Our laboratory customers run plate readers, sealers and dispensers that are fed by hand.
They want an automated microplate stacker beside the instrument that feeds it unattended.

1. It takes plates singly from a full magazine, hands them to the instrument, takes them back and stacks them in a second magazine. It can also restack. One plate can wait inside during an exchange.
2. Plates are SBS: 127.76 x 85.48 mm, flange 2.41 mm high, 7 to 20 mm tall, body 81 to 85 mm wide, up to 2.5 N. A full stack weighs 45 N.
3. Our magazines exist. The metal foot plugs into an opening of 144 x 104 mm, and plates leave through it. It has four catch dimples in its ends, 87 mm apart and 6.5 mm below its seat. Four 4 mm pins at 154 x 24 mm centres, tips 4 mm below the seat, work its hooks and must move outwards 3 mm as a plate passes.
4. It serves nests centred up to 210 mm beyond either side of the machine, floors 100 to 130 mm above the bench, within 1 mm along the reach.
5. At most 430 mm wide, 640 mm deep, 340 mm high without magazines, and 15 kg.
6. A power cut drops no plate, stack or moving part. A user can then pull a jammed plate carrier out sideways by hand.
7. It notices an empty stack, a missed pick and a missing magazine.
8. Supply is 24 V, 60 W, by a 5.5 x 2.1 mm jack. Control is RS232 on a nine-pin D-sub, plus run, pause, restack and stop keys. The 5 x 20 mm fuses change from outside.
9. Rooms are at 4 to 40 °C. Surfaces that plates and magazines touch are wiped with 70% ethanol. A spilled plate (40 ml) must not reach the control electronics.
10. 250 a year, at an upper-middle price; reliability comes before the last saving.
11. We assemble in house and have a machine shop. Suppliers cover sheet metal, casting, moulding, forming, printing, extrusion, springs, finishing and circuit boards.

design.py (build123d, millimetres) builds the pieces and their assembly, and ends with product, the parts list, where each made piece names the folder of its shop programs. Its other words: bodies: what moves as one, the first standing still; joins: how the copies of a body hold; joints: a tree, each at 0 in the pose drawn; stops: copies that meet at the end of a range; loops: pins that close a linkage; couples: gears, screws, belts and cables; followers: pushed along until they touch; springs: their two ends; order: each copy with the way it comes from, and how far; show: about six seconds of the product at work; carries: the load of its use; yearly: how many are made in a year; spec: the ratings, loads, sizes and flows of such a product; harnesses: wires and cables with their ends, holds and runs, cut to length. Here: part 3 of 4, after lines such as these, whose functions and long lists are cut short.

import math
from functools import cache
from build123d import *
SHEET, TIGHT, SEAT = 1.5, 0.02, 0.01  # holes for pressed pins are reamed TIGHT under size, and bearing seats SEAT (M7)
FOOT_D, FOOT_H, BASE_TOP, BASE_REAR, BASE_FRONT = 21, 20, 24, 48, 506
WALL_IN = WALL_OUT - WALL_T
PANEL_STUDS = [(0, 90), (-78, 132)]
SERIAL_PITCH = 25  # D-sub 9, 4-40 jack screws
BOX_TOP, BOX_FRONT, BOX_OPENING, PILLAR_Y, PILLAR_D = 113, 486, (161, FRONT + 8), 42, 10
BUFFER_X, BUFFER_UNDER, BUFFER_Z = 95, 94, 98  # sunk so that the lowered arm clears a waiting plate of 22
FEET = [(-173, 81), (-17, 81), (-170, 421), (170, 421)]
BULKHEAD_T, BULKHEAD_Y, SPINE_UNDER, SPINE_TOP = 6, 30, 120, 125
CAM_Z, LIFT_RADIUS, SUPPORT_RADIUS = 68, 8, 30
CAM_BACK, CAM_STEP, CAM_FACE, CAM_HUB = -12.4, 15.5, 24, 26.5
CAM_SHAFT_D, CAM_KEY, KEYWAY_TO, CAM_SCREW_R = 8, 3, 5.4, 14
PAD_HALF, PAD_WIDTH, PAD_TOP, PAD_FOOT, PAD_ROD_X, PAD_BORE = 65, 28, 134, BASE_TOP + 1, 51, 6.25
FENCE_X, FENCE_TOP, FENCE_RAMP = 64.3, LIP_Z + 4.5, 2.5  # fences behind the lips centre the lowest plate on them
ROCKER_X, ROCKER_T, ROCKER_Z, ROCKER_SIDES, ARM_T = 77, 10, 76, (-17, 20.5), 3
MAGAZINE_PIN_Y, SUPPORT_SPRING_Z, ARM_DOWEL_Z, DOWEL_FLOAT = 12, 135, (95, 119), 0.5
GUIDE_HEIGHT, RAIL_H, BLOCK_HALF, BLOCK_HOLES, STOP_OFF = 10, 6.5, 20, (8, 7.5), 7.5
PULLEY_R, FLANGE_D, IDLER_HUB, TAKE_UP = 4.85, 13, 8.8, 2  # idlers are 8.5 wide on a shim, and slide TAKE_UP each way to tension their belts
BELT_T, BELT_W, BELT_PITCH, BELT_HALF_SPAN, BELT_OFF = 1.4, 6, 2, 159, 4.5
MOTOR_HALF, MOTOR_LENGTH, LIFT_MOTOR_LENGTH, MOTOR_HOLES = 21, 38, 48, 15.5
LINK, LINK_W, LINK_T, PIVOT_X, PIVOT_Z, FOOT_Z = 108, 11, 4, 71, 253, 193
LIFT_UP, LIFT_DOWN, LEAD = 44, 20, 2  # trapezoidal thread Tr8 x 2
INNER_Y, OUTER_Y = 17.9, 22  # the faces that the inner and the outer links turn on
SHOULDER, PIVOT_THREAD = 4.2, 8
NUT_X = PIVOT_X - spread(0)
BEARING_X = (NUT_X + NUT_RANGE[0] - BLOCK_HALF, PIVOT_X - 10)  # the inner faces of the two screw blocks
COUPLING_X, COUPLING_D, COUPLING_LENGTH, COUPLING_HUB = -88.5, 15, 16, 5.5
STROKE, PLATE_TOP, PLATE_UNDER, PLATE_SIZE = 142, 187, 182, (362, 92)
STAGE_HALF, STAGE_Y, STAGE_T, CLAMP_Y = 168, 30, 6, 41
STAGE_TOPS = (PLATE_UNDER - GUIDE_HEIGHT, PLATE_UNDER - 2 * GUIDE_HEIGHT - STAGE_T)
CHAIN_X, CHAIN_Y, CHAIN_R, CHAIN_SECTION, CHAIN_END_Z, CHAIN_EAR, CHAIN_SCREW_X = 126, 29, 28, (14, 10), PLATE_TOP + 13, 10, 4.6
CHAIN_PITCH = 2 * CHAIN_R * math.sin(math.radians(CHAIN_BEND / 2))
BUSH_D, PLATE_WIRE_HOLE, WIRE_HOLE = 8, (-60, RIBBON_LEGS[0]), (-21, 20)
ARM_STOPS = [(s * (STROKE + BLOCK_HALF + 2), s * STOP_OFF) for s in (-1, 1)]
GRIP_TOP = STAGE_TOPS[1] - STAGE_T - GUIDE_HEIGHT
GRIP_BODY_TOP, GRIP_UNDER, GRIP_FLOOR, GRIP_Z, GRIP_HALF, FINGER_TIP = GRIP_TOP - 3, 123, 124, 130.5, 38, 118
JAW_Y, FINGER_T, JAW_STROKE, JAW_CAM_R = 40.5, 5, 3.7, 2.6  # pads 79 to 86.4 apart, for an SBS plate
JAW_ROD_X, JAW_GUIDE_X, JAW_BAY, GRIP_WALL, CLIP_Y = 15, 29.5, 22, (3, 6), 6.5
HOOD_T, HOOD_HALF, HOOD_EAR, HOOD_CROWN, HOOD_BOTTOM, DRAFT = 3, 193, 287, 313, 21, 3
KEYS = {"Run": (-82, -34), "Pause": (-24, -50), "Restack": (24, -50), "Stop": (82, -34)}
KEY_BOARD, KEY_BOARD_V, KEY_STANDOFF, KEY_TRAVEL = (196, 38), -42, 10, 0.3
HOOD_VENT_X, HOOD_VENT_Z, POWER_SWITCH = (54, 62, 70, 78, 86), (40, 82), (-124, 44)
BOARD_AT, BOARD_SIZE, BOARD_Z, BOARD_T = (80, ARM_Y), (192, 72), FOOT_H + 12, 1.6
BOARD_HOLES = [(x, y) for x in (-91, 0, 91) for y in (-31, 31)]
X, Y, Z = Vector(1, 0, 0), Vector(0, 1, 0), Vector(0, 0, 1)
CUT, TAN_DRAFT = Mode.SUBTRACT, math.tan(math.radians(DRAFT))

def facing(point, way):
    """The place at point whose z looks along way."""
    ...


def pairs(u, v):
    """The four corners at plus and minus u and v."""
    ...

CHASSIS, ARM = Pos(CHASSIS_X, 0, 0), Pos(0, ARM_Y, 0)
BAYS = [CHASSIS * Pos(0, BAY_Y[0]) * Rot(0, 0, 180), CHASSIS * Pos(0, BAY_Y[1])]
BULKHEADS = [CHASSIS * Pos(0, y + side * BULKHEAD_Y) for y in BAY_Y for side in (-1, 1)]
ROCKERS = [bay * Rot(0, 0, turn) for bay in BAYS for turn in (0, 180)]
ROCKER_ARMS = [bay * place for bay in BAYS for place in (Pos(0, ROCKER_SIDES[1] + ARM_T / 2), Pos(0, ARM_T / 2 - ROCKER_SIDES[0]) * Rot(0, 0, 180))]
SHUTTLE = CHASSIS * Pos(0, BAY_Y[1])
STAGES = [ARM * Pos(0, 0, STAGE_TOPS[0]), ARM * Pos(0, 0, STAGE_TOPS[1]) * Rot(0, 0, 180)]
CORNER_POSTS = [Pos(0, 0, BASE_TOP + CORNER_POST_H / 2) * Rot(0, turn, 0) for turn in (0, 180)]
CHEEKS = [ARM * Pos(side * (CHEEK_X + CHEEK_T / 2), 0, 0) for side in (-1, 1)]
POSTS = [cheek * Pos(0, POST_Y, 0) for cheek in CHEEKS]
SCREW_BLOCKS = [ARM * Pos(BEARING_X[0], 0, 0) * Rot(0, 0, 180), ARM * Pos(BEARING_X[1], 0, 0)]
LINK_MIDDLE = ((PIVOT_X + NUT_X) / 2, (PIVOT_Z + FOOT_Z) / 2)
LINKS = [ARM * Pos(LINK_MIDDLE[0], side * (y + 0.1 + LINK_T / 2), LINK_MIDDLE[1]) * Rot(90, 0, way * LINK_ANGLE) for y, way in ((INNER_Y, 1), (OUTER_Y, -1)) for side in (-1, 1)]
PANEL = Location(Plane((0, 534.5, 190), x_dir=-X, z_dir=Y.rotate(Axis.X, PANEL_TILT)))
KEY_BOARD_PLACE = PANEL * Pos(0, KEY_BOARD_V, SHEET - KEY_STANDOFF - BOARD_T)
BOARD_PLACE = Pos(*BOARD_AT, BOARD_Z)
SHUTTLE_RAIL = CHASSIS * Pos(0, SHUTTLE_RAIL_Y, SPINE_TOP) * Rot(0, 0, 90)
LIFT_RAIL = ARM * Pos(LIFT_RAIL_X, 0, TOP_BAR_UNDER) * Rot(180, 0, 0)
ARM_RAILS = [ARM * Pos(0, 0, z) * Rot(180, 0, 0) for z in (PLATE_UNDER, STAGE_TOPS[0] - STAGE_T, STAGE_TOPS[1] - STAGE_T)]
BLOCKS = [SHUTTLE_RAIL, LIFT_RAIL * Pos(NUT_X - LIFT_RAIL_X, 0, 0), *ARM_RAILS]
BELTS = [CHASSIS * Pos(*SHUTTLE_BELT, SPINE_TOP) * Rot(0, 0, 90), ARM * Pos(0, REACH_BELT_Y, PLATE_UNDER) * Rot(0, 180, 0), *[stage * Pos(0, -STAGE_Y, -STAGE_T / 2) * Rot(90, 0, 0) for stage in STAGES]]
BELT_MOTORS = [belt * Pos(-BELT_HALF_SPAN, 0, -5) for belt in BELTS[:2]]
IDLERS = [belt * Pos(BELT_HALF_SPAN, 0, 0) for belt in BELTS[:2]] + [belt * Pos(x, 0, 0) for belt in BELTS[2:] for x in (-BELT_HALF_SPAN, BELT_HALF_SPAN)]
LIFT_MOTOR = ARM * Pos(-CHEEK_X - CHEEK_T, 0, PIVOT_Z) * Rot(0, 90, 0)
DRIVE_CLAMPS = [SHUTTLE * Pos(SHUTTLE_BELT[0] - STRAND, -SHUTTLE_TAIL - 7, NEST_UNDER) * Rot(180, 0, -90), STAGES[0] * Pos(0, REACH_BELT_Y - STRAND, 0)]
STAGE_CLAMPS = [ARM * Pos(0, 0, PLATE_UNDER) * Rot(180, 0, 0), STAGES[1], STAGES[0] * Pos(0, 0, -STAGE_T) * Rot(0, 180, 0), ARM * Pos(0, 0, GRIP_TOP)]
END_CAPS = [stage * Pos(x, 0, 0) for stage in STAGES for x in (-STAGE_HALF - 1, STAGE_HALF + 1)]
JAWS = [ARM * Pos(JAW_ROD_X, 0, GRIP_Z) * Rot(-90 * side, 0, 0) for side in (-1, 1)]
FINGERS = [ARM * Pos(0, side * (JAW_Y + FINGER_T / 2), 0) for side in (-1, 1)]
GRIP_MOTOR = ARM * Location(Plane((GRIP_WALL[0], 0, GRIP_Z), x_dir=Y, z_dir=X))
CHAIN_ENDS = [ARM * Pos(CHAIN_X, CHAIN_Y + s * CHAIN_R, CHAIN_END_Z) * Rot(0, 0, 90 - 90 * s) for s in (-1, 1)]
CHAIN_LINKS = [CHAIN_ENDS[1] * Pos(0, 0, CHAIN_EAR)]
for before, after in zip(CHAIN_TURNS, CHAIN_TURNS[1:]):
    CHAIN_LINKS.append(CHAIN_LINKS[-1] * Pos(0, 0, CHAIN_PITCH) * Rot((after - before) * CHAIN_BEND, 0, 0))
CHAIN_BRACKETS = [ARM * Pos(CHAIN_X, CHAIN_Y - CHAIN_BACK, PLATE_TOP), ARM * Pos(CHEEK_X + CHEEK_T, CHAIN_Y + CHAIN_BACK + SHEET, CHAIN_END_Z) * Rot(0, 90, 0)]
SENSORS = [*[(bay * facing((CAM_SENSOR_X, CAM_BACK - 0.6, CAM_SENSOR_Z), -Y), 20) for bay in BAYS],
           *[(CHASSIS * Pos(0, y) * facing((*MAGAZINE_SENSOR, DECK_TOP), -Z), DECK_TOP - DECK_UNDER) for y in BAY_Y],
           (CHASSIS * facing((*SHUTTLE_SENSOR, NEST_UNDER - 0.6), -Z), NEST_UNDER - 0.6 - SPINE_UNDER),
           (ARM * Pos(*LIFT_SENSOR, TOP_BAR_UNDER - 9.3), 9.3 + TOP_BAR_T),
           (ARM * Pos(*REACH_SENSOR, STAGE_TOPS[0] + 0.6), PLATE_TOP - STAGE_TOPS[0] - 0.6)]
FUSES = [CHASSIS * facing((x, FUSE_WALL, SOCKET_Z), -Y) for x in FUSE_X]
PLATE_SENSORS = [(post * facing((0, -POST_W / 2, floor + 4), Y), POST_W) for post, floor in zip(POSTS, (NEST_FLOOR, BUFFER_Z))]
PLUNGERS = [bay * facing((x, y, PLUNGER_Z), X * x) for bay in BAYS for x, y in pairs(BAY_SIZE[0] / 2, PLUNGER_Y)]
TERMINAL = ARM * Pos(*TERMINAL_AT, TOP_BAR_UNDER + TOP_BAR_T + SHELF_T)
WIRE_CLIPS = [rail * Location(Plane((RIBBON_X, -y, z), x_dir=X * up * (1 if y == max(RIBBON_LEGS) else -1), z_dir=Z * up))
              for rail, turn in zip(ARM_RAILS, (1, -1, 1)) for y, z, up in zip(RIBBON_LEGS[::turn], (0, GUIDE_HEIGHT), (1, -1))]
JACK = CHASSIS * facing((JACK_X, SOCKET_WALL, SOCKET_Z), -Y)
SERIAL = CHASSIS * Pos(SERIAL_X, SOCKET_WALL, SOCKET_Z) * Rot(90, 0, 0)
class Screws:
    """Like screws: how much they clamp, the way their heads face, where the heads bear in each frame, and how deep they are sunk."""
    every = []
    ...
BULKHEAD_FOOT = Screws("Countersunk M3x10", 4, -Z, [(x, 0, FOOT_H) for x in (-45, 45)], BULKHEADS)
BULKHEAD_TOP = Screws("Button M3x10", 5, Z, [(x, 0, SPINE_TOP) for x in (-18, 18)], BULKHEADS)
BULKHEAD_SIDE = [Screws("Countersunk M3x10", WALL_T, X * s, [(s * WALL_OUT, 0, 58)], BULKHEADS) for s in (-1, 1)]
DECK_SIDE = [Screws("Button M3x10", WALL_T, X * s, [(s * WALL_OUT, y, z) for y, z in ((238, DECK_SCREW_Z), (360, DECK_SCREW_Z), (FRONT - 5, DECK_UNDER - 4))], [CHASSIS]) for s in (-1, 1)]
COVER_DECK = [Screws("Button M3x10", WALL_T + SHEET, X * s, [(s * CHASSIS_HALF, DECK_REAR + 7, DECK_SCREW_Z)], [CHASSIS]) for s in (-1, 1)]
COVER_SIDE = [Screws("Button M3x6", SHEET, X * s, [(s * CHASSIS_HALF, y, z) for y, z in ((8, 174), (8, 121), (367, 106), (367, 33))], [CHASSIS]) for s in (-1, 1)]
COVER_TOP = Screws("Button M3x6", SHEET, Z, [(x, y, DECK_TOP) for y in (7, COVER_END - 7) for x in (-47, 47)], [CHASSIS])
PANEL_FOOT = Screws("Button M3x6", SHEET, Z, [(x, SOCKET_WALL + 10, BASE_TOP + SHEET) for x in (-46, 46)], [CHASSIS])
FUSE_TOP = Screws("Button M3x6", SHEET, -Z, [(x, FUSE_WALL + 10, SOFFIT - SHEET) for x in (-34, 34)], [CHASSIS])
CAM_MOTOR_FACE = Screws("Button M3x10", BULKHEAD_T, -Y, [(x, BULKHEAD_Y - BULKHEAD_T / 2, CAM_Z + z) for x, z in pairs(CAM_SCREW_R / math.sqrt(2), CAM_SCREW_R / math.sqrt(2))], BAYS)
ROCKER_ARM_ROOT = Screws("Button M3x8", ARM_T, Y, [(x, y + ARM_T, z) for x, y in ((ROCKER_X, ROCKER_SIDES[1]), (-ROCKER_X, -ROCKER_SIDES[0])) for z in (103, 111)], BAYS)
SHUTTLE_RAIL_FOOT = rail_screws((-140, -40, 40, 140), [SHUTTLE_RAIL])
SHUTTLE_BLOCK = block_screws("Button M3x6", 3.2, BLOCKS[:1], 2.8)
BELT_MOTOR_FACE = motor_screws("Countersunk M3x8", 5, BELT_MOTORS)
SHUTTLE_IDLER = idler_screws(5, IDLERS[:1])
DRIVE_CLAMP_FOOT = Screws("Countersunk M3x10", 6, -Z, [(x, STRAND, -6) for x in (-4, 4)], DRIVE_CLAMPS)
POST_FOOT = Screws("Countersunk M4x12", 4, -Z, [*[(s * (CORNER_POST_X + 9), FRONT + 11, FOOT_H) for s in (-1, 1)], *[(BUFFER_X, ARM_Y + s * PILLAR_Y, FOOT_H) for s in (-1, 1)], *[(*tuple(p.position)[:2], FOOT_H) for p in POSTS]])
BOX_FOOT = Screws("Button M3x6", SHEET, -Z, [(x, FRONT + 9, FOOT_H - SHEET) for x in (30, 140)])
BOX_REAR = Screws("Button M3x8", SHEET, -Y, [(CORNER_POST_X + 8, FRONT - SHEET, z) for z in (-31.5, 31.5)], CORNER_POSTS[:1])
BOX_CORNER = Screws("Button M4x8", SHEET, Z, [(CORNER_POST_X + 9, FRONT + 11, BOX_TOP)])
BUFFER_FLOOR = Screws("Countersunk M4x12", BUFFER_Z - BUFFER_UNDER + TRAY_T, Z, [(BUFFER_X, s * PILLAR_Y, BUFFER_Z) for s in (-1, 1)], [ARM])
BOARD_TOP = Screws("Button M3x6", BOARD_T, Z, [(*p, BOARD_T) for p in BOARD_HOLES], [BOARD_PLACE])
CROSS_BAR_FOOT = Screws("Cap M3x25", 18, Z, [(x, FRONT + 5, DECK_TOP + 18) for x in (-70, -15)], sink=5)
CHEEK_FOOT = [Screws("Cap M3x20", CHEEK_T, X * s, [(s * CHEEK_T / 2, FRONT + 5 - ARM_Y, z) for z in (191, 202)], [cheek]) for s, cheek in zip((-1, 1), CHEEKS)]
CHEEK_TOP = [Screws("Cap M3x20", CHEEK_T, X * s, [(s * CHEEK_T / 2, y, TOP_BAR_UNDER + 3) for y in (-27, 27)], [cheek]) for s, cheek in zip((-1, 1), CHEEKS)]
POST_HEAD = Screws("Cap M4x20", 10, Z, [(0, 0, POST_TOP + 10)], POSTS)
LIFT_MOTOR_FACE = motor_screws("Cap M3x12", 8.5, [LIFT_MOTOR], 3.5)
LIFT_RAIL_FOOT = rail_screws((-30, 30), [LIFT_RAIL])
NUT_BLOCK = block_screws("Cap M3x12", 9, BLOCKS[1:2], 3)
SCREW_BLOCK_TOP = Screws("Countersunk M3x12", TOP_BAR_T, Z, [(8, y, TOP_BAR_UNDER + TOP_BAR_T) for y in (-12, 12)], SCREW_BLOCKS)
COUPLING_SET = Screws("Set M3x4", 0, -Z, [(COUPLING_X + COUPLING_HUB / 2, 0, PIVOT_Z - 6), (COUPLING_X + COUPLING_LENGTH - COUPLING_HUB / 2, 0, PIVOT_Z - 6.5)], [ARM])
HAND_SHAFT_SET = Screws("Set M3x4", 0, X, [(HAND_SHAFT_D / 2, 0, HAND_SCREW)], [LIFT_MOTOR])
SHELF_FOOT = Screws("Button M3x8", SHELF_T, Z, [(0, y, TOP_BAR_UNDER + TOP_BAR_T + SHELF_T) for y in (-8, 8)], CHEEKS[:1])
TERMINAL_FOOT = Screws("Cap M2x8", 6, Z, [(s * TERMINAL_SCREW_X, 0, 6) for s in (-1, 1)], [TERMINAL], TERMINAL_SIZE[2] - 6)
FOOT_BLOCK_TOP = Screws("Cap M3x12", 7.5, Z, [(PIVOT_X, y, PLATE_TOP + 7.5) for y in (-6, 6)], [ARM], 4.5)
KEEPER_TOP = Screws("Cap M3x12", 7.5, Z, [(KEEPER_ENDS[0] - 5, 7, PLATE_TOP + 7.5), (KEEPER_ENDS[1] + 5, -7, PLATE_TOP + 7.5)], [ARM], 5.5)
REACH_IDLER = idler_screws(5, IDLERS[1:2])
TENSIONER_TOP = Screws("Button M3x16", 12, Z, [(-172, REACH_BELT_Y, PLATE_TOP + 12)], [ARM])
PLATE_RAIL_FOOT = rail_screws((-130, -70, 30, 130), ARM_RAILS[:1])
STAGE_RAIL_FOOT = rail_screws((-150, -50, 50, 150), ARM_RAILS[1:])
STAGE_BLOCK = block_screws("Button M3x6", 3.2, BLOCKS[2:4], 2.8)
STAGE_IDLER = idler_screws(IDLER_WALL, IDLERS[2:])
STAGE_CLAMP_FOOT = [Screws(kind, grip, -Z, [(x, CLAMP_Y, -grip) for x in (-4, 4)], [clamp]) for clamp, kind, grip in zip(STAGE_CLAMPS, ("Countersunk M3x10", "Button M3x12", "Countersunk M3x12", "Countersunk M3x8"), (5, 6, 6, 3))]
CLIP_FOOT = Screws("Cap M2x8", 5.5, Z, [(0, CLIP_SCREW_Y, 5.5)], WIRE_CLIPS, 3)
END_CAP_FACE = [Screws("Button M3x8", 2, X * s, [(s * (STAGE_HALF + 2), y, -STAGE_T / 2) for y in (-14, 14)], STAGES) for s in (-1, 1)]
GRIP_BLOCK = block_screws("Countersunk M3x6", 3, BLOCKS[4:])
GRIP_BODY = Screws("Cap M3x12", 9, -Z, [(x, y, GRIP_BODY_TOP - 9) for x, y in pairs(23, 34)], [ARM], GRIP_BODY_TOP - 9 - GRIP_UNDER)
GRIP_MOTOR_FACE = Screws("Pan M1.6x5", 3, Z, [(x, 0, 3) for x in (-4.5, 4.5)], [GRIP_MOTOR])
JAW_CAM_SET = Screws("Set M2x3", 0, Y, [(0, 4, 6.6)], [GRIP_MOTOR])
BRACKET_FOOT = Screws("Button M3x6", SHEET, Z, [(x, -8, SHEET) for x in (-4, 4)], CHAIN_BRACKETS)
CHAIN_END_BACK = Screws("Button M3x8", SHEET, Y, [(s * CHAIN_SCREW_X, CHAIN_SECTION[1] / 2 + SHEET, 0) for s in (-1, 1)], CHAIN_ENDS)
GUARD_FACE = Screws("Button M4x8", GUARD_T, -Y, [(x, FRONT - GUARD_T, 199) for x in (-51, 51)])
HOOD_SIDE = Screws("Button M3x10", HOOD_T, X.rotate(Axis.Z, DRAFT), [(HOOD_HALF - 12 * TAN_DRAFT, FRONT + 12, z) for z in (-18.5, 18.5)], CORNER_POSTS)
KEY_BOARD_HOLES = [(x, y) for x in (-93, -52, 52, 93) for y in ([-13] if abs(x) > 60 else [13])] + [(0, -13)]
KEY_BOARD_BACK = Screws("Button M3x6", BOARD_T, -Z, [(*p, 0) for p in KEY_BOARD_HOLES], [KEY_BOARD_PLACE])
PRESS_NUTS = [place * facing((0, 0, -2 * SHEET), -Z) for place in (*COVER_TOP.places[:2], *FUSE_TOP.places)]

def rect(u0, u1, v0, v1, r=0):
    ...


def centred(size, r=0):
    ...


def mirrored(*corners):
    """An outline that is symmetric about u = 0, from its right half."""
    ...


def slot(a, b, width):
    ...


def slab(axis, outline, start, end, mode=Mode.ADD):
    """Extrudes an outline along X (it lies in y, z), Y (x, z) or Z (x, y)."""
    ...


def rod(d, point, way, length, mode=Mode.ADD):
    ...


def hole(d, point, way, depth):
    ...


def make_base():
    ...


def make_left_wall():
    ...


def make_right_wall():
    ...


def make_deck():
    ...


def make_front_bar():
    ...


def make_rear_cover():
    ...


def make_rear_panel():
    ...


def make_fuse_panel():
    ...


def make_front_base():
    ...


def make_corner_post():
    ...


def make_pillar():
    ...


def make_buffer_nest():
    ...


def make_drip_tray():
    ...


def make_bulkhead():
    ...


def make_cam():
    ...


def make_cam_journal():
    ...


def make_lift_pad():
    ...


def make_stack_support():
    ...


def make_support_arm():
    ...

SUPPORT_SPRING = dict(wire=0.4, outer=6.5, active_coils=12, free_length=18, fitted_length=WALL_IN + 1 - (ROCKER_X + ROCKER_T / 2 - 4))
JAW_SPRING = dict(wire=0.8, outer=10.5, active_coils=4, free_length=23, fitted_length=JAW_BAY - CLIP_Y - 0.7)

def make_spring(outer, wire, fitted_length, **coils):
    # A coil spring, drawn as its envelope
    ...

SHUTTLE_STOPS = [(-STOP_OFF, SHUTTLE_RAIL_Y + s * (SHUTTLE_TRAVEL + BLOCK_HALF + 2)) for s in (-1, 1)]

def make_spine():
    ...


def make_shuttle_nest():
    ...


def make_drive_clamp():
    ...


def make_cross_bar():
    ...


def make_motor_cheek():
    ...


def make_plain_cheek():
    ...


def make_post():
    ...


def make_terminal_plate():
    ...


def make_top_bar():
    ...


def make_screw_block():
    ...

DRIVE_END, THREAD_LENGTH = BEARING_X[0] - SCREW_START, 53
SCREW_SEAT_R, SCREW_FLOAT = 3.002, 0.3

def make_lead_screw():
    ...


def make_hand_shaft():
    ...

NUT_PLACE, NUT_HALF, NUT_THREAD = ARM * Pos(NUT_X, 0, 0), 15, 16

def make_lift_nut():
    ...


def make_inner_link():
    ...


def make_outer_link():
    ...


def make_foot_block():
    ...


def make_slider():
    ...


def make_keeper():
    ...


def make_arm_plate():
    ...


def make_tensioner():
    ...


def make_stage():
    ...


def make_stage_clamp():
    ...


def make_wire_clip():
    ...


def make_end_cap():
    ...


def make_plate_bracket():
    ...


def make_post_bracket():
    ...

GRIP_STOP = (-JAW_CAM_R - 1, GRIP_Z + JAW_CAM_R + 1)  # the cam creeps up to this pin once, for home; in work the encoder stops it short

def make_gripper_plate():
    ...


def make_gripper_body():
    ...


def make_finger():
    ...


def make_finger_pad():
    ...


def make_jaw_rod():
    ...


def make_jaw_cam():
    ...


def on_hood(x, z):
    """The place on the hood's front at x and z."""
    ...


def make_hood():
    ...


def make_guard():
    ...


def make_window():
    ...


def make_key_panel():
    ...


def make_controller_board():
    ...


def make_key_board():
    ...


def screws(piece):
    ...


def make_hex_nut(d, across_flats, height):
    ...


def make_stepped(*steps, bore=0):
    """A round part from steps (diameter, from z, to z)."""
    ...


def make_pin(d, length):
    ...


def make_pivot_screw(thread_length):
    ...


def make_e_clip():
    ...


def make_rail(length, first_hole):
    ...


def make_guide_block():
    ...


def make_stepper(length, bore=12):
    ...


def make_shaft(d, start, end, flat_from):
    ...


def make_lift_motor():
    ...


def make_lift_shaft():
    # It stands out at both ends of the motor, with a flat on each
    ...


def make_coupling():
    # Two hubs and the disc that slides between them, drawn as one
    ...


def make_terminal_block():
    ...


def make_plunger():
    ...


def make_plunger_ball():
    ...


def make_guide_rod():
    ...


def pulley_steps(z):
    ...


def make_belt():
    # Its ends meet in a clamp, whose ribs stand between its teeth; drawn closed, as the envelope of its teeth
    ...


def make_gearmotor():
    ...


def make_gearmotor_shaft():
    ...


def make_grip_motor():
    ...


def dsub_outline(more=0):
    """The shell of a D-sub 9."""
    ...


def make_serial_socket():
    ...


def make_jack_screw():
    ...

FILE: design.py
def make_serial_plug():
    with BuildPart() as plug:
        slab(Y, mirrored((16, 4.8), (16, 22, 2), (8, 26, 2), (6.5, 40, 2)), -7.5, 7.5)
        slab(Z, dsub_outline(0.6), 0.5, 4.8)
        slab(Z, dsub_outline(0.05), 0.5, 4.6, CUT)
        for k in range(4):
            rod(11 - k, (0, 0, 40 + 2.5 * k), Z, 2.5)
        for s in (-1, 1):
            hole(3.1, (s * SERIAL_PITCH / 2, 0, 4.8), Z, 30)
            hole(7, (s * SERIAL_PITCH / 2, 0, 21), Z, 30)
    return plug.part


def make_thumb_screw():
    with BuildPart() as screw:
        add(make_stepped((2.85, 1.5, 21), (6, 21, 44)))
        for size in ((0.8, 4), (4, 0.8)):
            slab(Z, centred(size), 43, 44, CUT)
    return screw.part


def make_fuse_holder():
    with BuildPart() as holder:
        add(make_stepped((15.5, 0, 4), (12, -12, 0), (10, -30, -12)))
        hole(7.1, (0, 0, 4), -Z, 26)
        for s in (-1, 1):
            slab(Z, rect(s * 3, s * 3.5, -1.4, 1.4), -36, -30)
    return holder.part


def make_fuse_cap():
    with BuildPart() as cap:
        add(make_stepped((7, -21, 4), (14, 4, 14)))
        with PolarLocations(7.2, 18):
            with Locations((0, 0, 10)):
                Cylinder(0.6, 8, mode=CUT)
    return cap.part


def make_key_switch():
    with BuildPart() as switch:
        slab(Z, centred((12, 12), 0.5), 0, 3.5)
        hole(6.04, (0, 0, 3.5), -Z, 2 + KEY_TRAVEL)
    return switch.part


def make_power_switch():
    with BuildPart() as switch:
        add(make_stepped((19, 0, 1.5), (16, -14, 0), (13, -22, -14)))
        hole(12.04, (0, 0, 1.5), -Z, 11)
        for s in (-1, 1):
            slab(Z, rect(s * 3, s * 3.5, -1.4, 1.4), -28, -22)
    return switch.part


def chain_eyes(z, root):
    for s in (-1, 1):
        slab(X, slot((0, root), (0, z), 9), s * 4.9, s * 5.9)
    hole(3.1, (-6, 0, z), X, 12)


def chain_pins(z, root):
    for s in (-1, 1):
        slab(X, slot((0, root), (0, z), 9), s * 6, s * 7)
        rod(3, (s * 4.9, 0, z), X * s, 2)


def make_chain_link():
    middle = CHAIN_PITCH / 2
    with BuildPart() as link:
        slab(Z, centred(CHAIN_SECTION) - centred((9.8, 7)), middle - 2, middle + 2)
        chain_eyes(0, middle - 2.5)
        chain_pins(CHAIN_PITCH, middle + 2.5)
    return link.part


def make_chain_end(ears):
    with BuildPart() as end:
        slab(Z, centred(CHAIN_SECTION), -5, 5)
        Hole(1.9)
        ears(CHAIN_EAR, 6)
        for s in (-1, 1):
            hole(3, (s * CHAIN_SCREW_X, CHAIN_SECTION[1] / 2, 0), -Y, 8)
    return end.part


def make_tie_mount():
    with BuildPart() as mount:
        slab(Z, centred((12.5, 12.5), 1), 0, 1)
        slab(Z, centred((7, 6)), 1, 3.6)
        slab(Z, centred((7, 3.4)), 1, 2.4, CUT)
    return mount.part


def make_bush(panel):
    return make_stepped((BUSH_D + 1.4, 0, 0.6), (BUSH_D, -panel, 0), (BUSH_D + 0.6, -panel - 0.6, -panel), bore=BUSH_D - 1.2)


# ---------------------------------------------------------------- assembly
CAMS = [bay * Pos(0, 0, CAM_Z) for bay in BAYS]
CAM_MOTORS = [cam * Pos(0, BULKHEAD_Y + BULKHEAD_T / 2, 0) * Rot(90, 0, 0) for cam in CAMS]
CAM_BEARINGS = [cam * facing((0, BULKHEAD_T / 2 - BULKHEAD_Y, 0), -Y) for cam in CAMS]
SCREW_BEARINGS = [block * facing((0, 0, PIVOT_Z), X) for block in SCREW_BLOCKS]
PIVOTS = [ARM * facing((x, s * y, z), Y * s) for x, y, z in ((PIVOT_X, INNER_Y, PIVOT_Z), (NUT_X, OUTER_Y, PIVOT_Z), (PIVOT_X, OUTER_Y, FOOT_Z), (NUT_X, INNER_Y, FOOT_Z)) for s in (-1, 1)]
STOP_PINS = [*[CHASSIS * Pos(*p, SPINE_UNDER) for p in SHUTTLE_STOPS], *[rail * Pos(x, -y, -5) for rail in ARM_RAILS for x, y in ARM_STOPS]]
STANDOFFS = [*[BOARD_PLACE * Pos(*p, FOOT_H - BOARD_Z) for p in BOARD_HOLES]]
SHORT_STANDOFFS = [*[KEY_BOARD_PLACE * facing((*p, BOARD_T + KEY_STANDOFF), -Z) for p in KEY_BOARD_HOLES], *[CHASSIS * facing((x, 0, z), Y) for x, z in PANEL_STUDS]]
KEY_PLACES = [PANEL * Pos(*p, SHEET - KEY_STANDOFF) for p in KEYS.values()]
POWER = on_hood(*POWER_SWITCH)
TIES = {"power front": (-110, 392, 90), "power left": (-163, 354, 0), "power middle": (-163, 245, 0), "power rear": (-163, 136, 0), "power panel": (-135, 98, 90),
        "signal front": (-26, 362, 0), "signal middle": (-26, 245, 0), "signal rear": (-26, 118, 0), "lift tie": (-40, 486, 90), "hood": (30, 494, 0)}
ARM_TIES = {"arm inner": -4, "arm middle": 42, "arm outer": 106}
TIE_MOUNTS = [Pos(x, y, BASE_TOP) * Rot(0, 0, turn) for x, y, turn in TIES.values()] + [ARM * Pos(x, 37, PLATE_TOP) * Rot(0, 0, 90) for x in ARM_TIES.values()]
IDLER_NUTS = [place * Pos(0, 0, -s.grip - 2.4) for s in (SHUTTLE_IDLER, STAGE_IDLER) for place in s.places]
COUPLING_PLACE = ARM * Pos(COUPLING_X, 0, PIVOT_Z) * Rot(0, 90, 0)

if __name__ == "__main__":
    bulkhead, cam, journal, pad, support, support_arm = make_bulkhead(), make_cam(), make_cam_journal(), make_lift_pad(), make_stack_support(), make_support_arm()
    stage, guide_block, arm_rail, belt, pivot_screw = make_stage(), make_guide_block(), make_rail(320, 150), make_belt(), make_pivot_screw(PIVOT_THREAD)
    key_cap = make_stepped((6, 1.5, 6), (11.4, 6, 12))
    assembly = Compound(children=[
        Pos() * make_base(),  # Base-1
        *[Pos(*p, 0) * make_stepped((FOOT_D, 0, FOOT_H), (4, FOOT_H, BASE_TOP)) for p in FEET],  # Foot
        CHASSIS * make_left_wall(),  # Left wall-1
        CHASSIS * make_right_wall(),  # Right wall-1
        CHASSIS * make_deck(),  # Deck-1
        *[place * make_plunger() for place in PLUNGERS],  # Plunger
        *[place * make_plunger_ball() for place in PLUNGERS],  # Plunger ball
        CHASSIS * make_front_bar(),  # Front bar-1
        CHASSIS * make_rear_cover(),  # Rear cover-1
        CHASSIS * make_rear_panel(),  # Rear panel-1
        CHASSIS * make_fuse_panel(),  # Fuse panel-1
        Pos() * make_front_base(),  # Front base-1
        *[place * make_corner_post() for place in CORNER_POSTS],  # Corner post
        *[ARM * Pos(BUFFER_X, s * PILLAR_Y) * make_pillar() for s in (-1, 1)],  # Pillar
        ARM * Pos(BUFFER_X, 0) * make_buffer_nest(),  # Buffer nest-1
        Pos() * make_drip_tray(),  # Drip tray-1
        *[place * bulkhead for place in BULKHEADS],  # Bulkhead
        *[place * make_gearmotor() for place in CAM_MOTORS],  # Cam motor
        *[place * make_gearmotor_shaft() for place in CAM_MOTORS],  # Cam motor shaft
        *[place * cam for place in CAMS],  # Cam
        *[place * facing((0, CAM_BACK, 0), -Y) * journal for place in CAMS],  # Cam journal
        *[place * make_stepped((22, 0, 7), bore=12.6) for place in CAM_BEARINGS],  # Cam bearing
        *[place * make_stepped((12.5, 0, 7), bore=8) for place in CAM_BEARINGS],  # Cam bearing ring
        *[bay * Pos(s * PAD_ROD_X, 0, FOOT_H) * make_guide_rod() for bay in BAYS for s in (-1, 1)],  # Guide rod
        *[bay * pad for bay in BAYS],  # Lift pad
        *[place * support for place in ROCKERS],  # Stack support
        *[place * support_arm for place in ROCKER_ARMS],  # Support arm
        *[place * facing((ROCKER_X, s * ARM_T / 2, z), Y * -s) * make_pin(3, 10) for place, s in zip(ROCKER_ARMS, (1, -1, 1, -1)) for z in ARM_DOWEL_Z],  # Arm dowel
        *[place * facing((ROCKER_X, -32.5, ROCKER_Z), Y) * make_pin(5, 65) for place in ROCKERS],  # Support pivot
        *[place * Pos(ROCKER_X, s * MAGAZINE_PIN_Y, FENCE_TOP - 9.5) * make_pin(4, 20) for place in ROCKERS for s in (-1, 1)],  # Magazine pin
        *[place * facing((WALL_IN + 1, 0, SUPPORT_SPRING_Z), -X) * make_spring(**SUPPORT_SPRING) for place in ROCKERS],  # Support spring
        CHASSIS * make_spine(),  # Spine-1
        SHUTTLE_RAIL * make_rail(294, 140),  # Shuttle rail-1
        BLOCKS[0] * guide_block,  # Shuttle block-1
        SHUTTLE * make_shuttle_nest(),  # Shuttle nest-1
        *[place * make_drive_clamp() for place in DRIVE_CLAMPS],  # Drive clamp
        *[place * make_stepper(MOTOR_LENGTH) for place in BELT_MOTORS],  # Belt motor
        *[place * make_stepped((5, -10, 5.3), *pulley_steps(5 + BELT_OFF)) for place in BELT_MOTORS],  # Motor pulley
        *[place * make_stepped((6, 0, IDLER_HUB), (8, 1.5, 7.5), bore=3.05) for place in IDLERS],  # Idler hub
        *[place * (make_stepped(*pulley_steps(BELT_OFF), bore=6.1) - make_stepped((8.06, 1.47, 7.53))) for place in IDLERS],  # Idler
        *[place * make_hex_nut(3, 5.5, 2.4) for place in IDLER_NUTS],  # Idler nut
        *[place * belt for place in BELTS],  # Belt
        *[place * make_pin(4, 10) for place in STOP_PINS],  # Stop pin
        Pos() * make_cross_bar(),  # Cross bar-1
        CHEEKS[0] * make_motor_cheek(),  # Motor cheek-1
        CHEEKS[1] * make_plain_cheek(),  # Plain cheek-1
        *[place * make_post() for place in POSTS],  # Post
        ARM * make_top_bar(),  # Top bar-1
        *[place * make_screw_block() for place in SCREW_BLOCKS],  # Screw block
        *[place * make_stepped((13, 0, 5), bore=8.3) for place in SCREW_BEARINGS],  # Screw bearing
        *[place * make_stepped((8.2, 0, 5), bore=6) for place in SCREW_BEARINGS],  # Screw bearing ring
        LIFT_MOTOR * make_lift_motor(),  # Lift motor-1
        LIFT_MOTOR * make_lift_shaft(),  # Lift motor shaft-1
        LIFT_MOTOR * make_hand_shaft(),  # Hand shaft-1
        COUPLING_PLACE * make_coupling(),  # Coupling-1
        ARM * make_terminal_plate(),  # Terminal plate-1
        TERMINAL * make_terminal_block(),  # Terminal block-1
        ARM * Pos(BEARING_X[0], 0, PIVOT_Z) * Rot(0, 90, 0) * make_lead_screw(),  # Lead screw-1
        LIFT_RAIL * make_rail(80, 30),  # Lift rail-1
        BLOCKS[1] * guide_block,  # Lift block-1
        NUT_PLACE * make_lift_nut(),  # Lift nut-1
        *[place * make_inner_link() for place in LINKS[:2]],  # Inner link
        *[place * make_outer_link() for place in LINKS[2:]],  # Outer link
        *[place * pivot_screw for place in PIVOTS],  # Pivot screw
        *[ARM * facing((LINK_MIDDLE[0], s * OUTER_Y, LINK_MIDDLE[1]), Y * s) * make_pivot_screw(LINK_T) for s in (-1, 1)],  # Middle screw
        ARM * make_foot_block(),  # Foot block-1
        NUT_PLACE * make_slider(),  # Slider-1
        ARM * make_keeper(),  # Keeper-1
        ARM * make_arm_plate(),  # Arm plate-1
        ARM * make_tensioner(),  # Tensioner-1
        *[place * arm_rail for place in ARM_RAILS],  # Arm rail
        *[place * guide_block for place in ARM_RAILS],  # Arm block
        *[place * stage for place in STAGES],  # Stage
        *[place * make_stage_clamp() for place in STAGE_CLAMPS],  # Stage clamp
        *[place * make_end_cap() for place in END_CAPS],  # End cap
        CHAIN_BRACKETS[0] * make_plate_bracket(),  # Plate bracket-1
        CHAIN_BRACKETS[1] * make_post_bracket(),  # Post bracket-1
        CHAIN_ENDS[0] * make_chain_end(chain_eyes),  # Moving chain end-1
        CHAIN_ENDS[1] * make_chain_end(chain_pins),  # Fixed chain end-1
        *[place * make_chain_link() for place in CHAIN_LINKS],  # Chain link
        ARM * make_gripper_plate(),  # Gripper plate-1
        ARM * make_gripper_body(),  # Gripper body-1
        GRIP_MOTOR * make_grip_motor(),  # Grip motor-1
        GRIP_MOTOR * Rot(0, 0, 90) * make_shaft(3, -6, 10, 2),  # Grip motor shaft-1
        GRIP_MOTOR * make_jaw_cam(),  # Jaw cam-1
        ARM * facing((GRIP_WALL[0], *GRIP_STOP), X) * make_pin(2, 8),  # Cam stop-1
        *[place * make_finger() for place in FINGERS],  # Finger
        *[ARM * Pos(0, s * (JAW_Y - 0.5), 0) * make_finger_pad() for s in (-1, 1)],  # Finger pad
        *[place * make_jaw_rod() for place in JAWS],  # Jaw rod
        *[place * Pos(JAW_GUIDE_X - JAW_ROD_X, 0, JAW_Y + FINGER_T - 26) * make_pin(4, 26) for place in JAWS],  # Jaw guide
        *[place * Pos(0, 0, CLIP_Y) * Rot(0, 0, 90 * s) * make_e_clip() for place, s in zip(JAWS, (-1, 1))],  # Jaw clip
        *[place * Pos(0, 0, CLIP_Y + 0.7) * make_spring(**JAW_SPRING) for place in JAWS],  # Jaw spring
        Pos() * make_guard(),  # Guard-1
        Pos() * make_hood(),  # Hood-1
        PANEL * make_window(),  # Window-1
        PANEL * make_key_panel(),  # Key panel-1
        KEY_BOARD_PLACE * make_key_board(),  # Key board-1
        *[place * make_key_switch() for place in KEY_PLACES],  # Key switch
        KEY_PLACES[0] * key_cap,  # Run key-1
        KEY_PLACES[1] * key_cap,  # Pause key-1
        KEY_PLACES[2] * key_cap,  # Restack key-1
        KEY_PLACES[3] * key_cap,  # Stop key-1
        POWER * make_power_switch(),  # Power switch-1
        POWER * make_stepped((12, -7, 4)),  # Power button-1
        POWER * Pos(0, 0, -HOOD_T - 8) * make_hex_nut(16, 24, 8),  # Switch nut-1
        BOARD_PLACE * make_controller_board(),  # Controller board-1
        *[place * make_stepped((4.2, 0, 12), bore=3) for place in STANDOFFS],  # Standoff
        *[place * make_stepped((4.2, 0, KEY_STANDOFF), bore=3) for place in SHORT_STANDOFFS],  # Short standoff
        *[place * make_stepped((4.2, -0.9, 0), (6.3, 0, 1.5), bore=3) for place in PRESS_NUTS],  # Press nut
        *[place * make_pin(5, 25) for place, _ in SENSORS],  # Sensor
        *[place * make_pin(5, 35) for place, _ in PLATE_SENSORS],  # Plate sensor
        *[place * Pos(0, 0, seat) * make_hex_nut(5, 8, 2.5) for place, seat in SENSORS + PLATE_SENSORS],  # Sensor nut
        *[place * make_fuse_holder() for place in FUSES],  # Fuse holder
        *[place * make_fuse_cap() for place in FUSES],  # Fuse cap
        *[place * Pos(0, 0, -SHEET - 6) * make_hex_nut(12, 18, 6) for place in FUSES],  # Fuse nut
        JACK * (make_stepped((10, 0, 2), (8, -8, 0), (6.5, -13, -8)) - make_stepped((5.6, -7, 2), bore=2.1)),  # Supply jack-1
        JACK * Pos(0, 0, -SHEET - 4) * make_hex_nut(8, 13, 4),  # Jack nut-1
        SERIAL * make_serial_socket(),  # Serial socket-1
        *[SERIAL * Pos(s * SERIAL_PITCH / 2, 0, 0) * make_jack_screw() for s in (-1, 1)],  # Jack screw
        SERIAL * make_serial_plug(),  # Serial plug-1
        *[SERIAL * Pos(s * SERIAL_PITCH / 2, 0, 0) * make_thumb_screw() for s in (-1, 1)],  # Thumb screw
        *[place * make_tie_mount() for place in TIE_MOUNTS],  # Tie mount
        *[place * make_wire_clip() for place in WIRE_CLIPS],  # Wire clip
        ARM * Pos(*PLATE_WIRE_HOLE, PLATE_TOP) * make_bush(PLATE_TOP - PLATE_UNDER),  # Plate bush-1
        *[ARM * Pos(*WIRE_HOLE, z) * make_bush(STAGE_T) for z in STAGE_TOPS],  # Stage bush
        ARM * Pos(*WIRE_HOLE, GRIP_TOP) * make_bush(GRIP_TOP - GRIP_BODY_TOP),  # Gripper bush-1
        *screws("Button screw M3x10"),  # Button screw M3x10
        *screws("Button screw M3x12"),  # Button screw M3x12
        *screws("Button screw M3x16"),  # Button screw M3x16

        *screws("Button screw M3x6"),  # Button screw M3x6
        *screws("Button screw M3x8"),  # Button screw M3x8
        *screws("Button screw M4x8"),  # Button screw M4x8
        *screws("Cap screw M2x8"),  # Cap screw M2x8
        *screws("Cap screw M3x12"),  # Cap screw M3x12
        *screws("Cap screw M3x20"),  # Cap screw M3x20
        *screws("Cap screw M3x25"),  # Cap screw M3x25
        *screws("Cap screw M3x8"),  # Cap screw M3x8
        *screws("Cap screw M4x20"),  # Cap screw M4x20
        *screws("Countersunk screw M3x10"),  # Countersunk screw M3x10
        *screws("Countersunk screw M3x12"),  # Countersunk screw M3x12
        *screws("Countersunk screw M3x6"),  # Countersunk screw M3x6
        *screws("Countersunk screw M3x8"),  # Countersunk screw M3x8
        *screws("Countersunk screw M4x12"),  # Countersunk screw M4x12
        *screws("Low-head screw M3x20"),  # Low-head screw M3x20
        *screws("Pan screw M1.6x5"),  # Pan screw M1.6x5
        *screws("Set screw M2x3"),  # Set screw M2x3
        *screws("Set screw M3x4"),  # Set screw M3x4
    ])


# ---------------------------------------------------------------- product
def copies(piece, *numbers):
    return [f"{piece}-{k}" for k in numbers]


def upto(piece, count):
    return copies(piece, *range(1, count + 1))


def at(place, *point):
    return [round(v, 3) for v in (place * Pos(*point)).position]


def way(place, axis=Z):
    return [round(v, 4) for v in (place * Pos(axis)).position - place.position]


def put(names, side=Z, travel=30):
    return {"put": [names] if isinstance(names, str) else names, "from": list(side), "travel": travel}


def drive(*sets, frame=None):
    """One step for each way that these screws go in."""
    steps = {}
    for s in sets:
        for name, place in zip(s.names, s.places):
            if frame is None or name in s.of(frame):
                steps.setdefault((tuple(way(place)), s.length + s.sink + 1), []).append(name)
    return [put(names, side, travel) for (side, travel), names in steps.items()]


def group(name, steps, side=Z, travel=30):
    return [{"group": name, "steps": steps}, put("@" + name, side, travel)]


def sensor(k):
    side = way(SENSORS[k - 1][0])
    return [put(f"Sensor-{k}", side, 26), put(f"Sensor nut-{k}", side, 16)]


def idler(k):
    return put([f"Idler hub-{k}", f"Idler-{k}"], way(IDLERS[k - 1]), 10)


def belt_on(k):
    # Its teeth are pushed sideways into the clamps before these are screwed down; then the idlers are drawn out in their slots
    return {"put": [f"Belt-{k}"], "in_place": "wound"}


def cam_unit(k):
    n, out, back = k + 1, way(BAYS[k], Y), way(BAYS[k], -Y)
    motor_side, bearing_side = ((1, 2), (4, 3))[k]
    steps = [put(f"Bulkhead-{motor_side}"), put([f"Cam motor-{n}", f"Cam motor shaft-{n}"], out), *drive(CAM_MOTOR_FACE, frame=k), put(f"Cam-{n}", back), put(f"Cam journal-{n}", back)]
    for j, r in enumerate((2 * n - 1, 2 * n)):
        root = put(ROCKER_ARM_ROOT.of(k)[2 * j:2 * j + 2], out, 10)
        steps += group(f"support {r}", [put(f"Stack support-{r}"), put(copies("Magazine pin", 2 * r - 1, 2 * r)), put(copies("Arm dowel", 2 * r - 1, 2 * r), out), put(f"Support arm-{r}", out), root], Z, 70)
    steps += [put(f"Bulkhead-{bearing_side}", back), put([f"Cam bearing-{n}", f"Cam bearing ring-{n}"], back), put(copies("Support pivot", 2 * n - 1, 2 * n), back, 70), *sensor(n)]
    return group(f"bay {n}", steps, Z, 120)


def clip_on(k):
    return [put(f"Wire clip-{k}", way(WIRE_CLIPS[k - 1])), *drive(CLIP_FOOT, frame=k - 1)]


def stage_unit(k):
    n = k + 1
    steps = [put(f"Stage-{n}"), put(f"Stage bush-{n}"), put(copies("Stop pin", 3 + 2 * n, 4 + 2 * n), -Z), put(copies("Idler nut", 2 * n, 2 * n + 1)), idler(2 * n + 1), idler(2 * n + 2)]
    steps += [*drive(STAGE_IDLER, frame=2 * k), *drive(STAGE_IDLER, frame=2 * k + 1), *clip_on(2 * n), *clip_on(2 * n + 1)]
    steps += [*[put(f"End cap-{2 * k + j + 1}", way(STAGES[k], X * s)) for j, s in enumerate((-1, 1))], *drive(*END_CAP_FACE, frame=k)]
    steps += [put(f"Stage clamp-{3 - k}", Z if k else -Z), *drive(STAGE_CLAMP_FOOT[2 - k])]
    if k == 0:
        steps += [put("Drive clamp-2"), *drive(DRIVE_CLAMP_FOOT, frame=1)]
    return [*group(f"stage {n}", steps, -Z), *drive(STAGE_BLOCK, frame=k), put([f"Arm rail-{n + 1}", f"Arm block-{n + 1}"], -Z), *drive(STAGE_RAIL_FOOT, frame=k)]


gripper = [put("Gripper body-1"), put("Cam stop-1", X), {"put": ["Grip motor-1", "Grip motor shaft-1"], "path": [[-10.05, 0, 0], [0, 0, 20]]}, *drive(GRIP_MOTOR_FACE), {"put": ["Jaw cam-1"], "path": [[8, 0, 0], [0, 0, 20]]}, *drive(JAW_CAM_SET)]
for n, side in ((1, -Y), (2, Y)):
    jaw = [put(f"Finger-{n}"), put([f"Jaw rod-{n}", f"Jaw guide-{n}"], -side), put(f"Finger pad-{n}", -side)]
    gripper += [put(f"Jaw spring-{n}"), *group(f"jaw {n}", jaw, side, 45), put(f"Jaw clip-{n}")]

arm_ties = upto("Tie mount", len(TIE_MOUNTS))[len(TIES):]
arm = [put("Arm plate-1"), put("Plate bush-1"), put(copies("Stop pin", 3, 4), -Z), put(["Foot block-1", "Slider-1", "Tensioner-1", "Plate bracket-1", *arm_ties]), put("Keeper-1"),
       *drive(FOOT_BLOCK_TOP, KEEPER_TOP, TENSIONER_TOP), *drive(BRACKET_FOOT, frame=0), put(["Belt motor-2", "Motor pulley-2"]), *drive(BELT_MOTOR_FACE, frame=1), idler(2), *drive(REACH_IDLER),
       put(["Arm rail-1", "Arm block-1"], -Z), *drive(PLATE_RAIL_FOOT), put("Stage clamp-1", -Z), *drive(STAGE_CLAMP_FOOT[0]), *clip_on(1),
       *stage_unit(0), belt_on(2), *sensor(7), *stage_unit(1), belt_on(3),
       *group("gripper plate", [put("Gripper plate-1"), put(["Stage clamp-4", "Gripper bush-1"]), *drive(STAGE_CLAMP_FOOT[3]), *clip_on(6)], -Z), *drive(GRIP_BLOCK), belt_on(4),
       *group("gripper", gripper, -Z), *drive(GRIP_BODY)]

lift = [put("Top bar-1"), put(["Lift rail-1", "Lift block-1"], -Z), *drive(LIFT_RAIL_FOOT), put("Lift nut-1", -Z), *drive(NUT_BLOCK), put("Lead screw-1", X, 85)]
for n, side in ((1, -X), (2, X)):
    lift += group(f"screw block {n}", [put(f"Screw block-{n}"), put([f"Screw bearing-{n}", f"Screw bearing ring-{n}"], -side)], side, 40)
lift += [*drive(SCREW_BLOCK_TOP), put("Plain cheek-1", X), *drive(CHEEK_TOP[1]),
         *group("lift drive", [put(["Lift motor-1", "Lift motor shaft-1"]), put("Hand shaft-1", -X), *drive(HAND_SHAFT_SET), put("Coupling-1", X), put(COUPLING_SET.names[0], -Z, 8), put("Motor cheek-1", X, 40), *drive(LIFT_MOTOR_FACE)], -X),
         put(COUPLING_SET.names[1], -Z, 8), *drive(CHEEK_TOP[0]), *group("arm", arm, -Z, 60)]
for n, side in ((1, -Y), (2, Y)):
    lift += [put(f"Inner link-{n}", side, 60), put(copies("Pivot screw", n, 6 + n), side, 60), put(f"Outer link-{n}", side, 60), put([*copies("Pivot screw", 2 + n, 4 + n), f"Middle screw-{n}"], side, 60)]
lift += [put("Cross bar-1", -Y), *drive(*CHEEK_FOOT), *sensor(6), put("Terminal plate-1"), *drive(SHELF_FOOT), put("Terminal block-1"), *drive(TERMINAL_FOOT)]

rear_panel = [put("Rear panel-1"), put(copies("Short standoff", 6, 7), -Y), put(copies("Press nut", 1, 2), -Z), put(copies("Press nut", 3, 4)), put("Fuse panel-1", -Z), *drive(FUSE_TOP), put("Supply jack-1", -Y), put("Jack nut-1", Y), put("Serial socket-1", Y), put(upto("Jack screw", 2), -Y)]
for n in (1, 2, 3):
    rear_panel += [put(f"Fuse nut-{n}", -Z, 35), put([f"Fuse holder-{n}", f"Fuse cap-{n}"], -Y, 40)]

out, into = way(PANEL), way(PANEL, -Z)
keys = [put("Key board-1"), *[put([f"Key switch-{k + 1}", f"{key} key-1"], out) for k, key in enumerate(KEYS)]]
key_panel = [put("Key panel-1"), put(upto("Short standoff", 5), out), *group("keys", keys, into), *drive(KEY_BOARD_BACK)]
hood = [put("Hood-1"), put("Window-1", out), *group("key panel", key_panel, out), put(["Power switch-1", "Power button-1"], way(POWER), 35), put("Switch nut-1", way(POWER, -Z))]

spine = [put("Spine-1"), put(copies("Stop pin", 1, 2)), put(["Shuttle rail-1", "Shuttle block-1"]), *drive(SHUTTLE_RAIL_FOOT), put(["Belt motor-1", "Motor pulley-1"], -Z), *drive(BELT_MOTOR_FACE, frame=0),
         idler(1), *drive(SHUTTLE_IDLER), put("Idler nut-1", -Z), *sensor(5)]

deck = [put("Deck-1"), *sensor(3), *sensor(4), *[put([f"Plunger-{k}", f"Plunger ball-{k}"], way(place)) for k, place in enumerate(PLUNGERS, 1)]]

# Each link's eyes are sprung open over the pins of the one before.
chain = [put("Fixed chain end-1"), *[{"put": [link], "in_place": "opened"} for link in (*upto("Chain link", len(CHAIN_LINKS)), "Moving chain end-1")]]

order = [put("Base-1"), put([*upto("Foot", 4), *upto("Standoff", 6)], -Z), put([*upto("Guide rod", 4), *upto("Tie mount", len(TIES))]), *group("rear panel", rear_panel), *drive(PANEL_FOOT),
         put("Controller board-1"), *drive(BOARD_TOP),
         *cam_unit(0), *cam_unit(1), *drive(BULKHEAD_FOOT), put(upto("Lift pad", 2), Z, 140), *group("spine", spine, Z, 110), *drive(BULKHEAD_TOP),
         {"group": "shuttle", "steps": [put("Shuttle nest-1"), put("Drive clamp-1", -Z), *drive(DRIVE_CLAMP_FOOT, frame=0)]}, {"put": ["@shuttle"], "path": [[0, 0, 10], [0, 180, 0]]},
         *drive(SHUTTLE_BLOCK), belt_on(1), put(copies("Support spring", 1, 4), -X), put("Left wall-1", -X), *drive(BULKHEAD_SIDE[0]), put("Front bar-1"), *group("deck", deck), *drive(DECK_SIDE[0]),
         put(copies("Support spring", 2, 3), X), put("Right wall-1", X), *drive(BULKHEAD_SIDE[1], DECK_SIDE[1]),
         put(upto("Pillar", 2)), put("Drip tray-1", Y, 140), put("Buffer nest-1"), *drive(BUFFER_FLOOR), put([*upto("Corner post", 2), *upto("Post", 2)]), *drive(POST_FOOT),
         put("Post bracket-1", X), *drive(BRACKET_FOOT, frame=1), put(upto("Plate sensor", 2), Y, 40), put(copies("Sensor nut", 8, 9), Y),
         *group("lift", lift, Z, 140), *drive(CROSS_BAR_FOOT, POST_HEAD), *group("chain", chain, Z, 90), *drive(CHAIN_END_BACK),
         put("Front base-1", -Y, 130), *drive(BOX_FOOT, BOX_REAR, BOX_CORNER),
         put("Rear cover-1", -Y, 380), *drive(COVER_TOP, *COVER_SIDE, *COVER_DECK), put("Guard-1", -Y, 90), *drive(GUARD_FACE), *group("hood", hood, Y, 210), *drive(HOOD_SIDE),
         put("Serial plug-1", -Y), put(upto("Thumb screw", 2), -Y)]

ALUMINIUM, SHEET_ALUMINIUM, STAINLESS, FREE_STAINLESS = "aluminium 6061-T6", "aluminium 5052-H32", "stainless steel 304", "stainless steel 303"
WHITE, BLACK = "#e4e7e1 paint", "black anodised"
MADE = [(SHEET_ALUMINIUM, WHITE, ["Base", "Left wall", "Right wall", "Rear cover", "Front base"]),
        (SHEET_ALUMINIUM, "#b9bcc0 paint", ["Key panel"]),
        (SHEET_ALUMINIUM, BLACK, ["End cap", "Plate bracket", "Post bracket", "Terminal plate"]),
        (STAINLESS, "stainless steel", ["Rear panel", "Fuse panel", "Support arm", "Support spring", "Jaw spring"]),
        (ALUMINIUM, "aluminium", ["Deck", "Front bar", "Corner post", "Pillar", "Buffer nest", "Bulkhead", "Cam", "Stack support", "Spine", "Shuttle nest", "Gripper plate", "Gripper body", "Finger"]),
        (ALUMINIUM, BLACK, ["Cross bar", "Motor cheek", "Plain cheek", "Post", "Top bar", "Screw block", "Foot block", "Keeper", "Arm plate", "Tensioner", "Stage", "Drive clamp", "Stage clamp"]),
        (FREE_STAINLESS, "stainless steel", ["Cam journal", "Lead screw", "Jaw rod"]),
        ("mild steel S235", "nickel", ["Inner link", "Outer link"]),
        ("brass C360", "brass", ["Slider", "Jaw cam", "Hand shaft"]), ("brass C360", "black paint", ["Lift nut"]),
        ("acetal (POM)", "black plastic", ["Lift pad", "Wire clip"]),
        ("rubber EPDM", "black rubber", ["Finger pad"]),
        ("ABS", "#dde0da plastic", ["Hood", "Drip tray"]), ("PC", "clear", ["Guard", "Window"]), ("FR4", "green plastic", ["Controller board", "Key board"])]
pieces = {name: {"folder": name.lower().replace(" ", "_"), "material": material, "finish": finish} for material, finish, names in MADE for name in names}
pieces["Lead screw"]["threads"] = [{"male": True, "d": 8, "pitch": LEAD, "from": [0, 0, SCREW_FLOAT], "to": [0, 0, THREAD_LENGTH]}]
pieces["Lift nut"]["threads"] = [{"male": False, "d": 8, "pitch": LEAD, "from": [-NUT_HALF, 0, PIVOT_Z], "to": [NUT_THREAD - NUT_HALF, 0, PIVOT_Z]}]
STANDARDS = {"Cap": "ISO4762", "Button": "ISO7380", "Countersunk": "ISO10642", "Pan": "ISO7045", "Set": "ISO4026"}
pieces |= {s.piece: {"bought": f"{STANDARDS[s.head]} {s.piece.split()[-1]}", "finish": "stainless steel"} for s in Screws.every if s.head in STANDARDS}
pieces |= {name: {"bought": part} for name, part in {
    "Cam bearing": "BEARING 608", "Cam bearing ring": "BEARING 608", "Screw bearing": "BEARING 686", "Screw bearing ring": "BEARING 686", "Support pivot": "ISO2338 5x65", "Magazine pin": "ISO2338 4x20", "Arm dowel": "ISO2338 3x10",
    "Stop pin": "ISO2338 4x10", "Jaw guide": "ISO2338 4x26", "Jaw clip": "DIN6799 6", "Idler nut": "ISO4032 M3", "Switch nut": "ISO4035 M16x1", "Sensor nut": "ISO4035 M5x0.5",
    "Fuse nut": "ISO4035 M12x1", "Jack nut": "ISO4035 M8x1", "Supply jack": "JACK 5.5x2.1", "Standoff": "STANDOFF M3x12", "Short standoff": "STANDOFF M3x10", "Press nut": "CLINCH M3"}.items()}


def thread(d, pitch, start, end, male=True, centre=(0, 0)):
    return {"male": male, "d": d, "pitch": pitch, "from": [*centre, start], "to": [*centre, end]}


def buy(part, *members):
    """members: name, material, finish, grams, and the threads that it has."""
    for name, material, finish, grams, *threads in members:
        pieces[name] = {"bought": part, "material": material, "finish": finish, "grams": grams, "threads": threads}


STEEL, PLASTIC = ("steel", "stainless steel"), ("plastic", "black plastic")
motor_threads = [thread(3, 0.5, 0, -4.5, False, p) for p in pairs(MOTOR_HOLES, MOTOR_HOLES)]
# The blocks are sold with 3 of full thread; it is drawn to the hole's floor
block_threads = [thread(3, 0.5, GUIDE_HEIGHT, GUIDE_HEIGHT - 3.6, False, p) for p in pairs(*BLOCK_HOLES)]
chain_threads = [{"male": False, "d": 3, "pitch": 0.5, "from": [s * CHAIN_SCREW_X, 5, 0], "to": [s * CHAIN_SCREW_X, -3, 0]} for s in (-1, 1)]
coupling_threads = [{"male": False, "d": 3, "pitch": 0.5, "from": [COUPLING_D / 2, 0, z], "to": [2.5, 0, z]} for z in (COUPLING_HUB / 2, COUPLING_LENGTH - COUPLING_HUB / 2)]
buy("rubber foot 21 x 20 with M4 stud", ("Foot", "rubber", "black rubber", 12, thread(4, 0.7, FOOT_H, BASE_TOP)))
buy("planetary gearmotor 36 mm 24 V 15 W 40 rpm 2 Nm", ("Cam motor", *STEEL, 380, *[thread(3, 0.5, 0, -6, False, p) for p in pairs(CAM_SCREW_R / math.sqrt(2), CAM_SCREW_R / math.sqrt(2))]), ("Cam motor shaft", *STEEL, 13))
buy("stepper motor NEMA 17 0.36 Nm 1 A with pressed-on GT2 16 tooth pulley", ("Belt motor", "steel", "#2a2d33 paint", 270, *motor_threads), ("Motor pulley", "aluminium", "aluminium", 8))
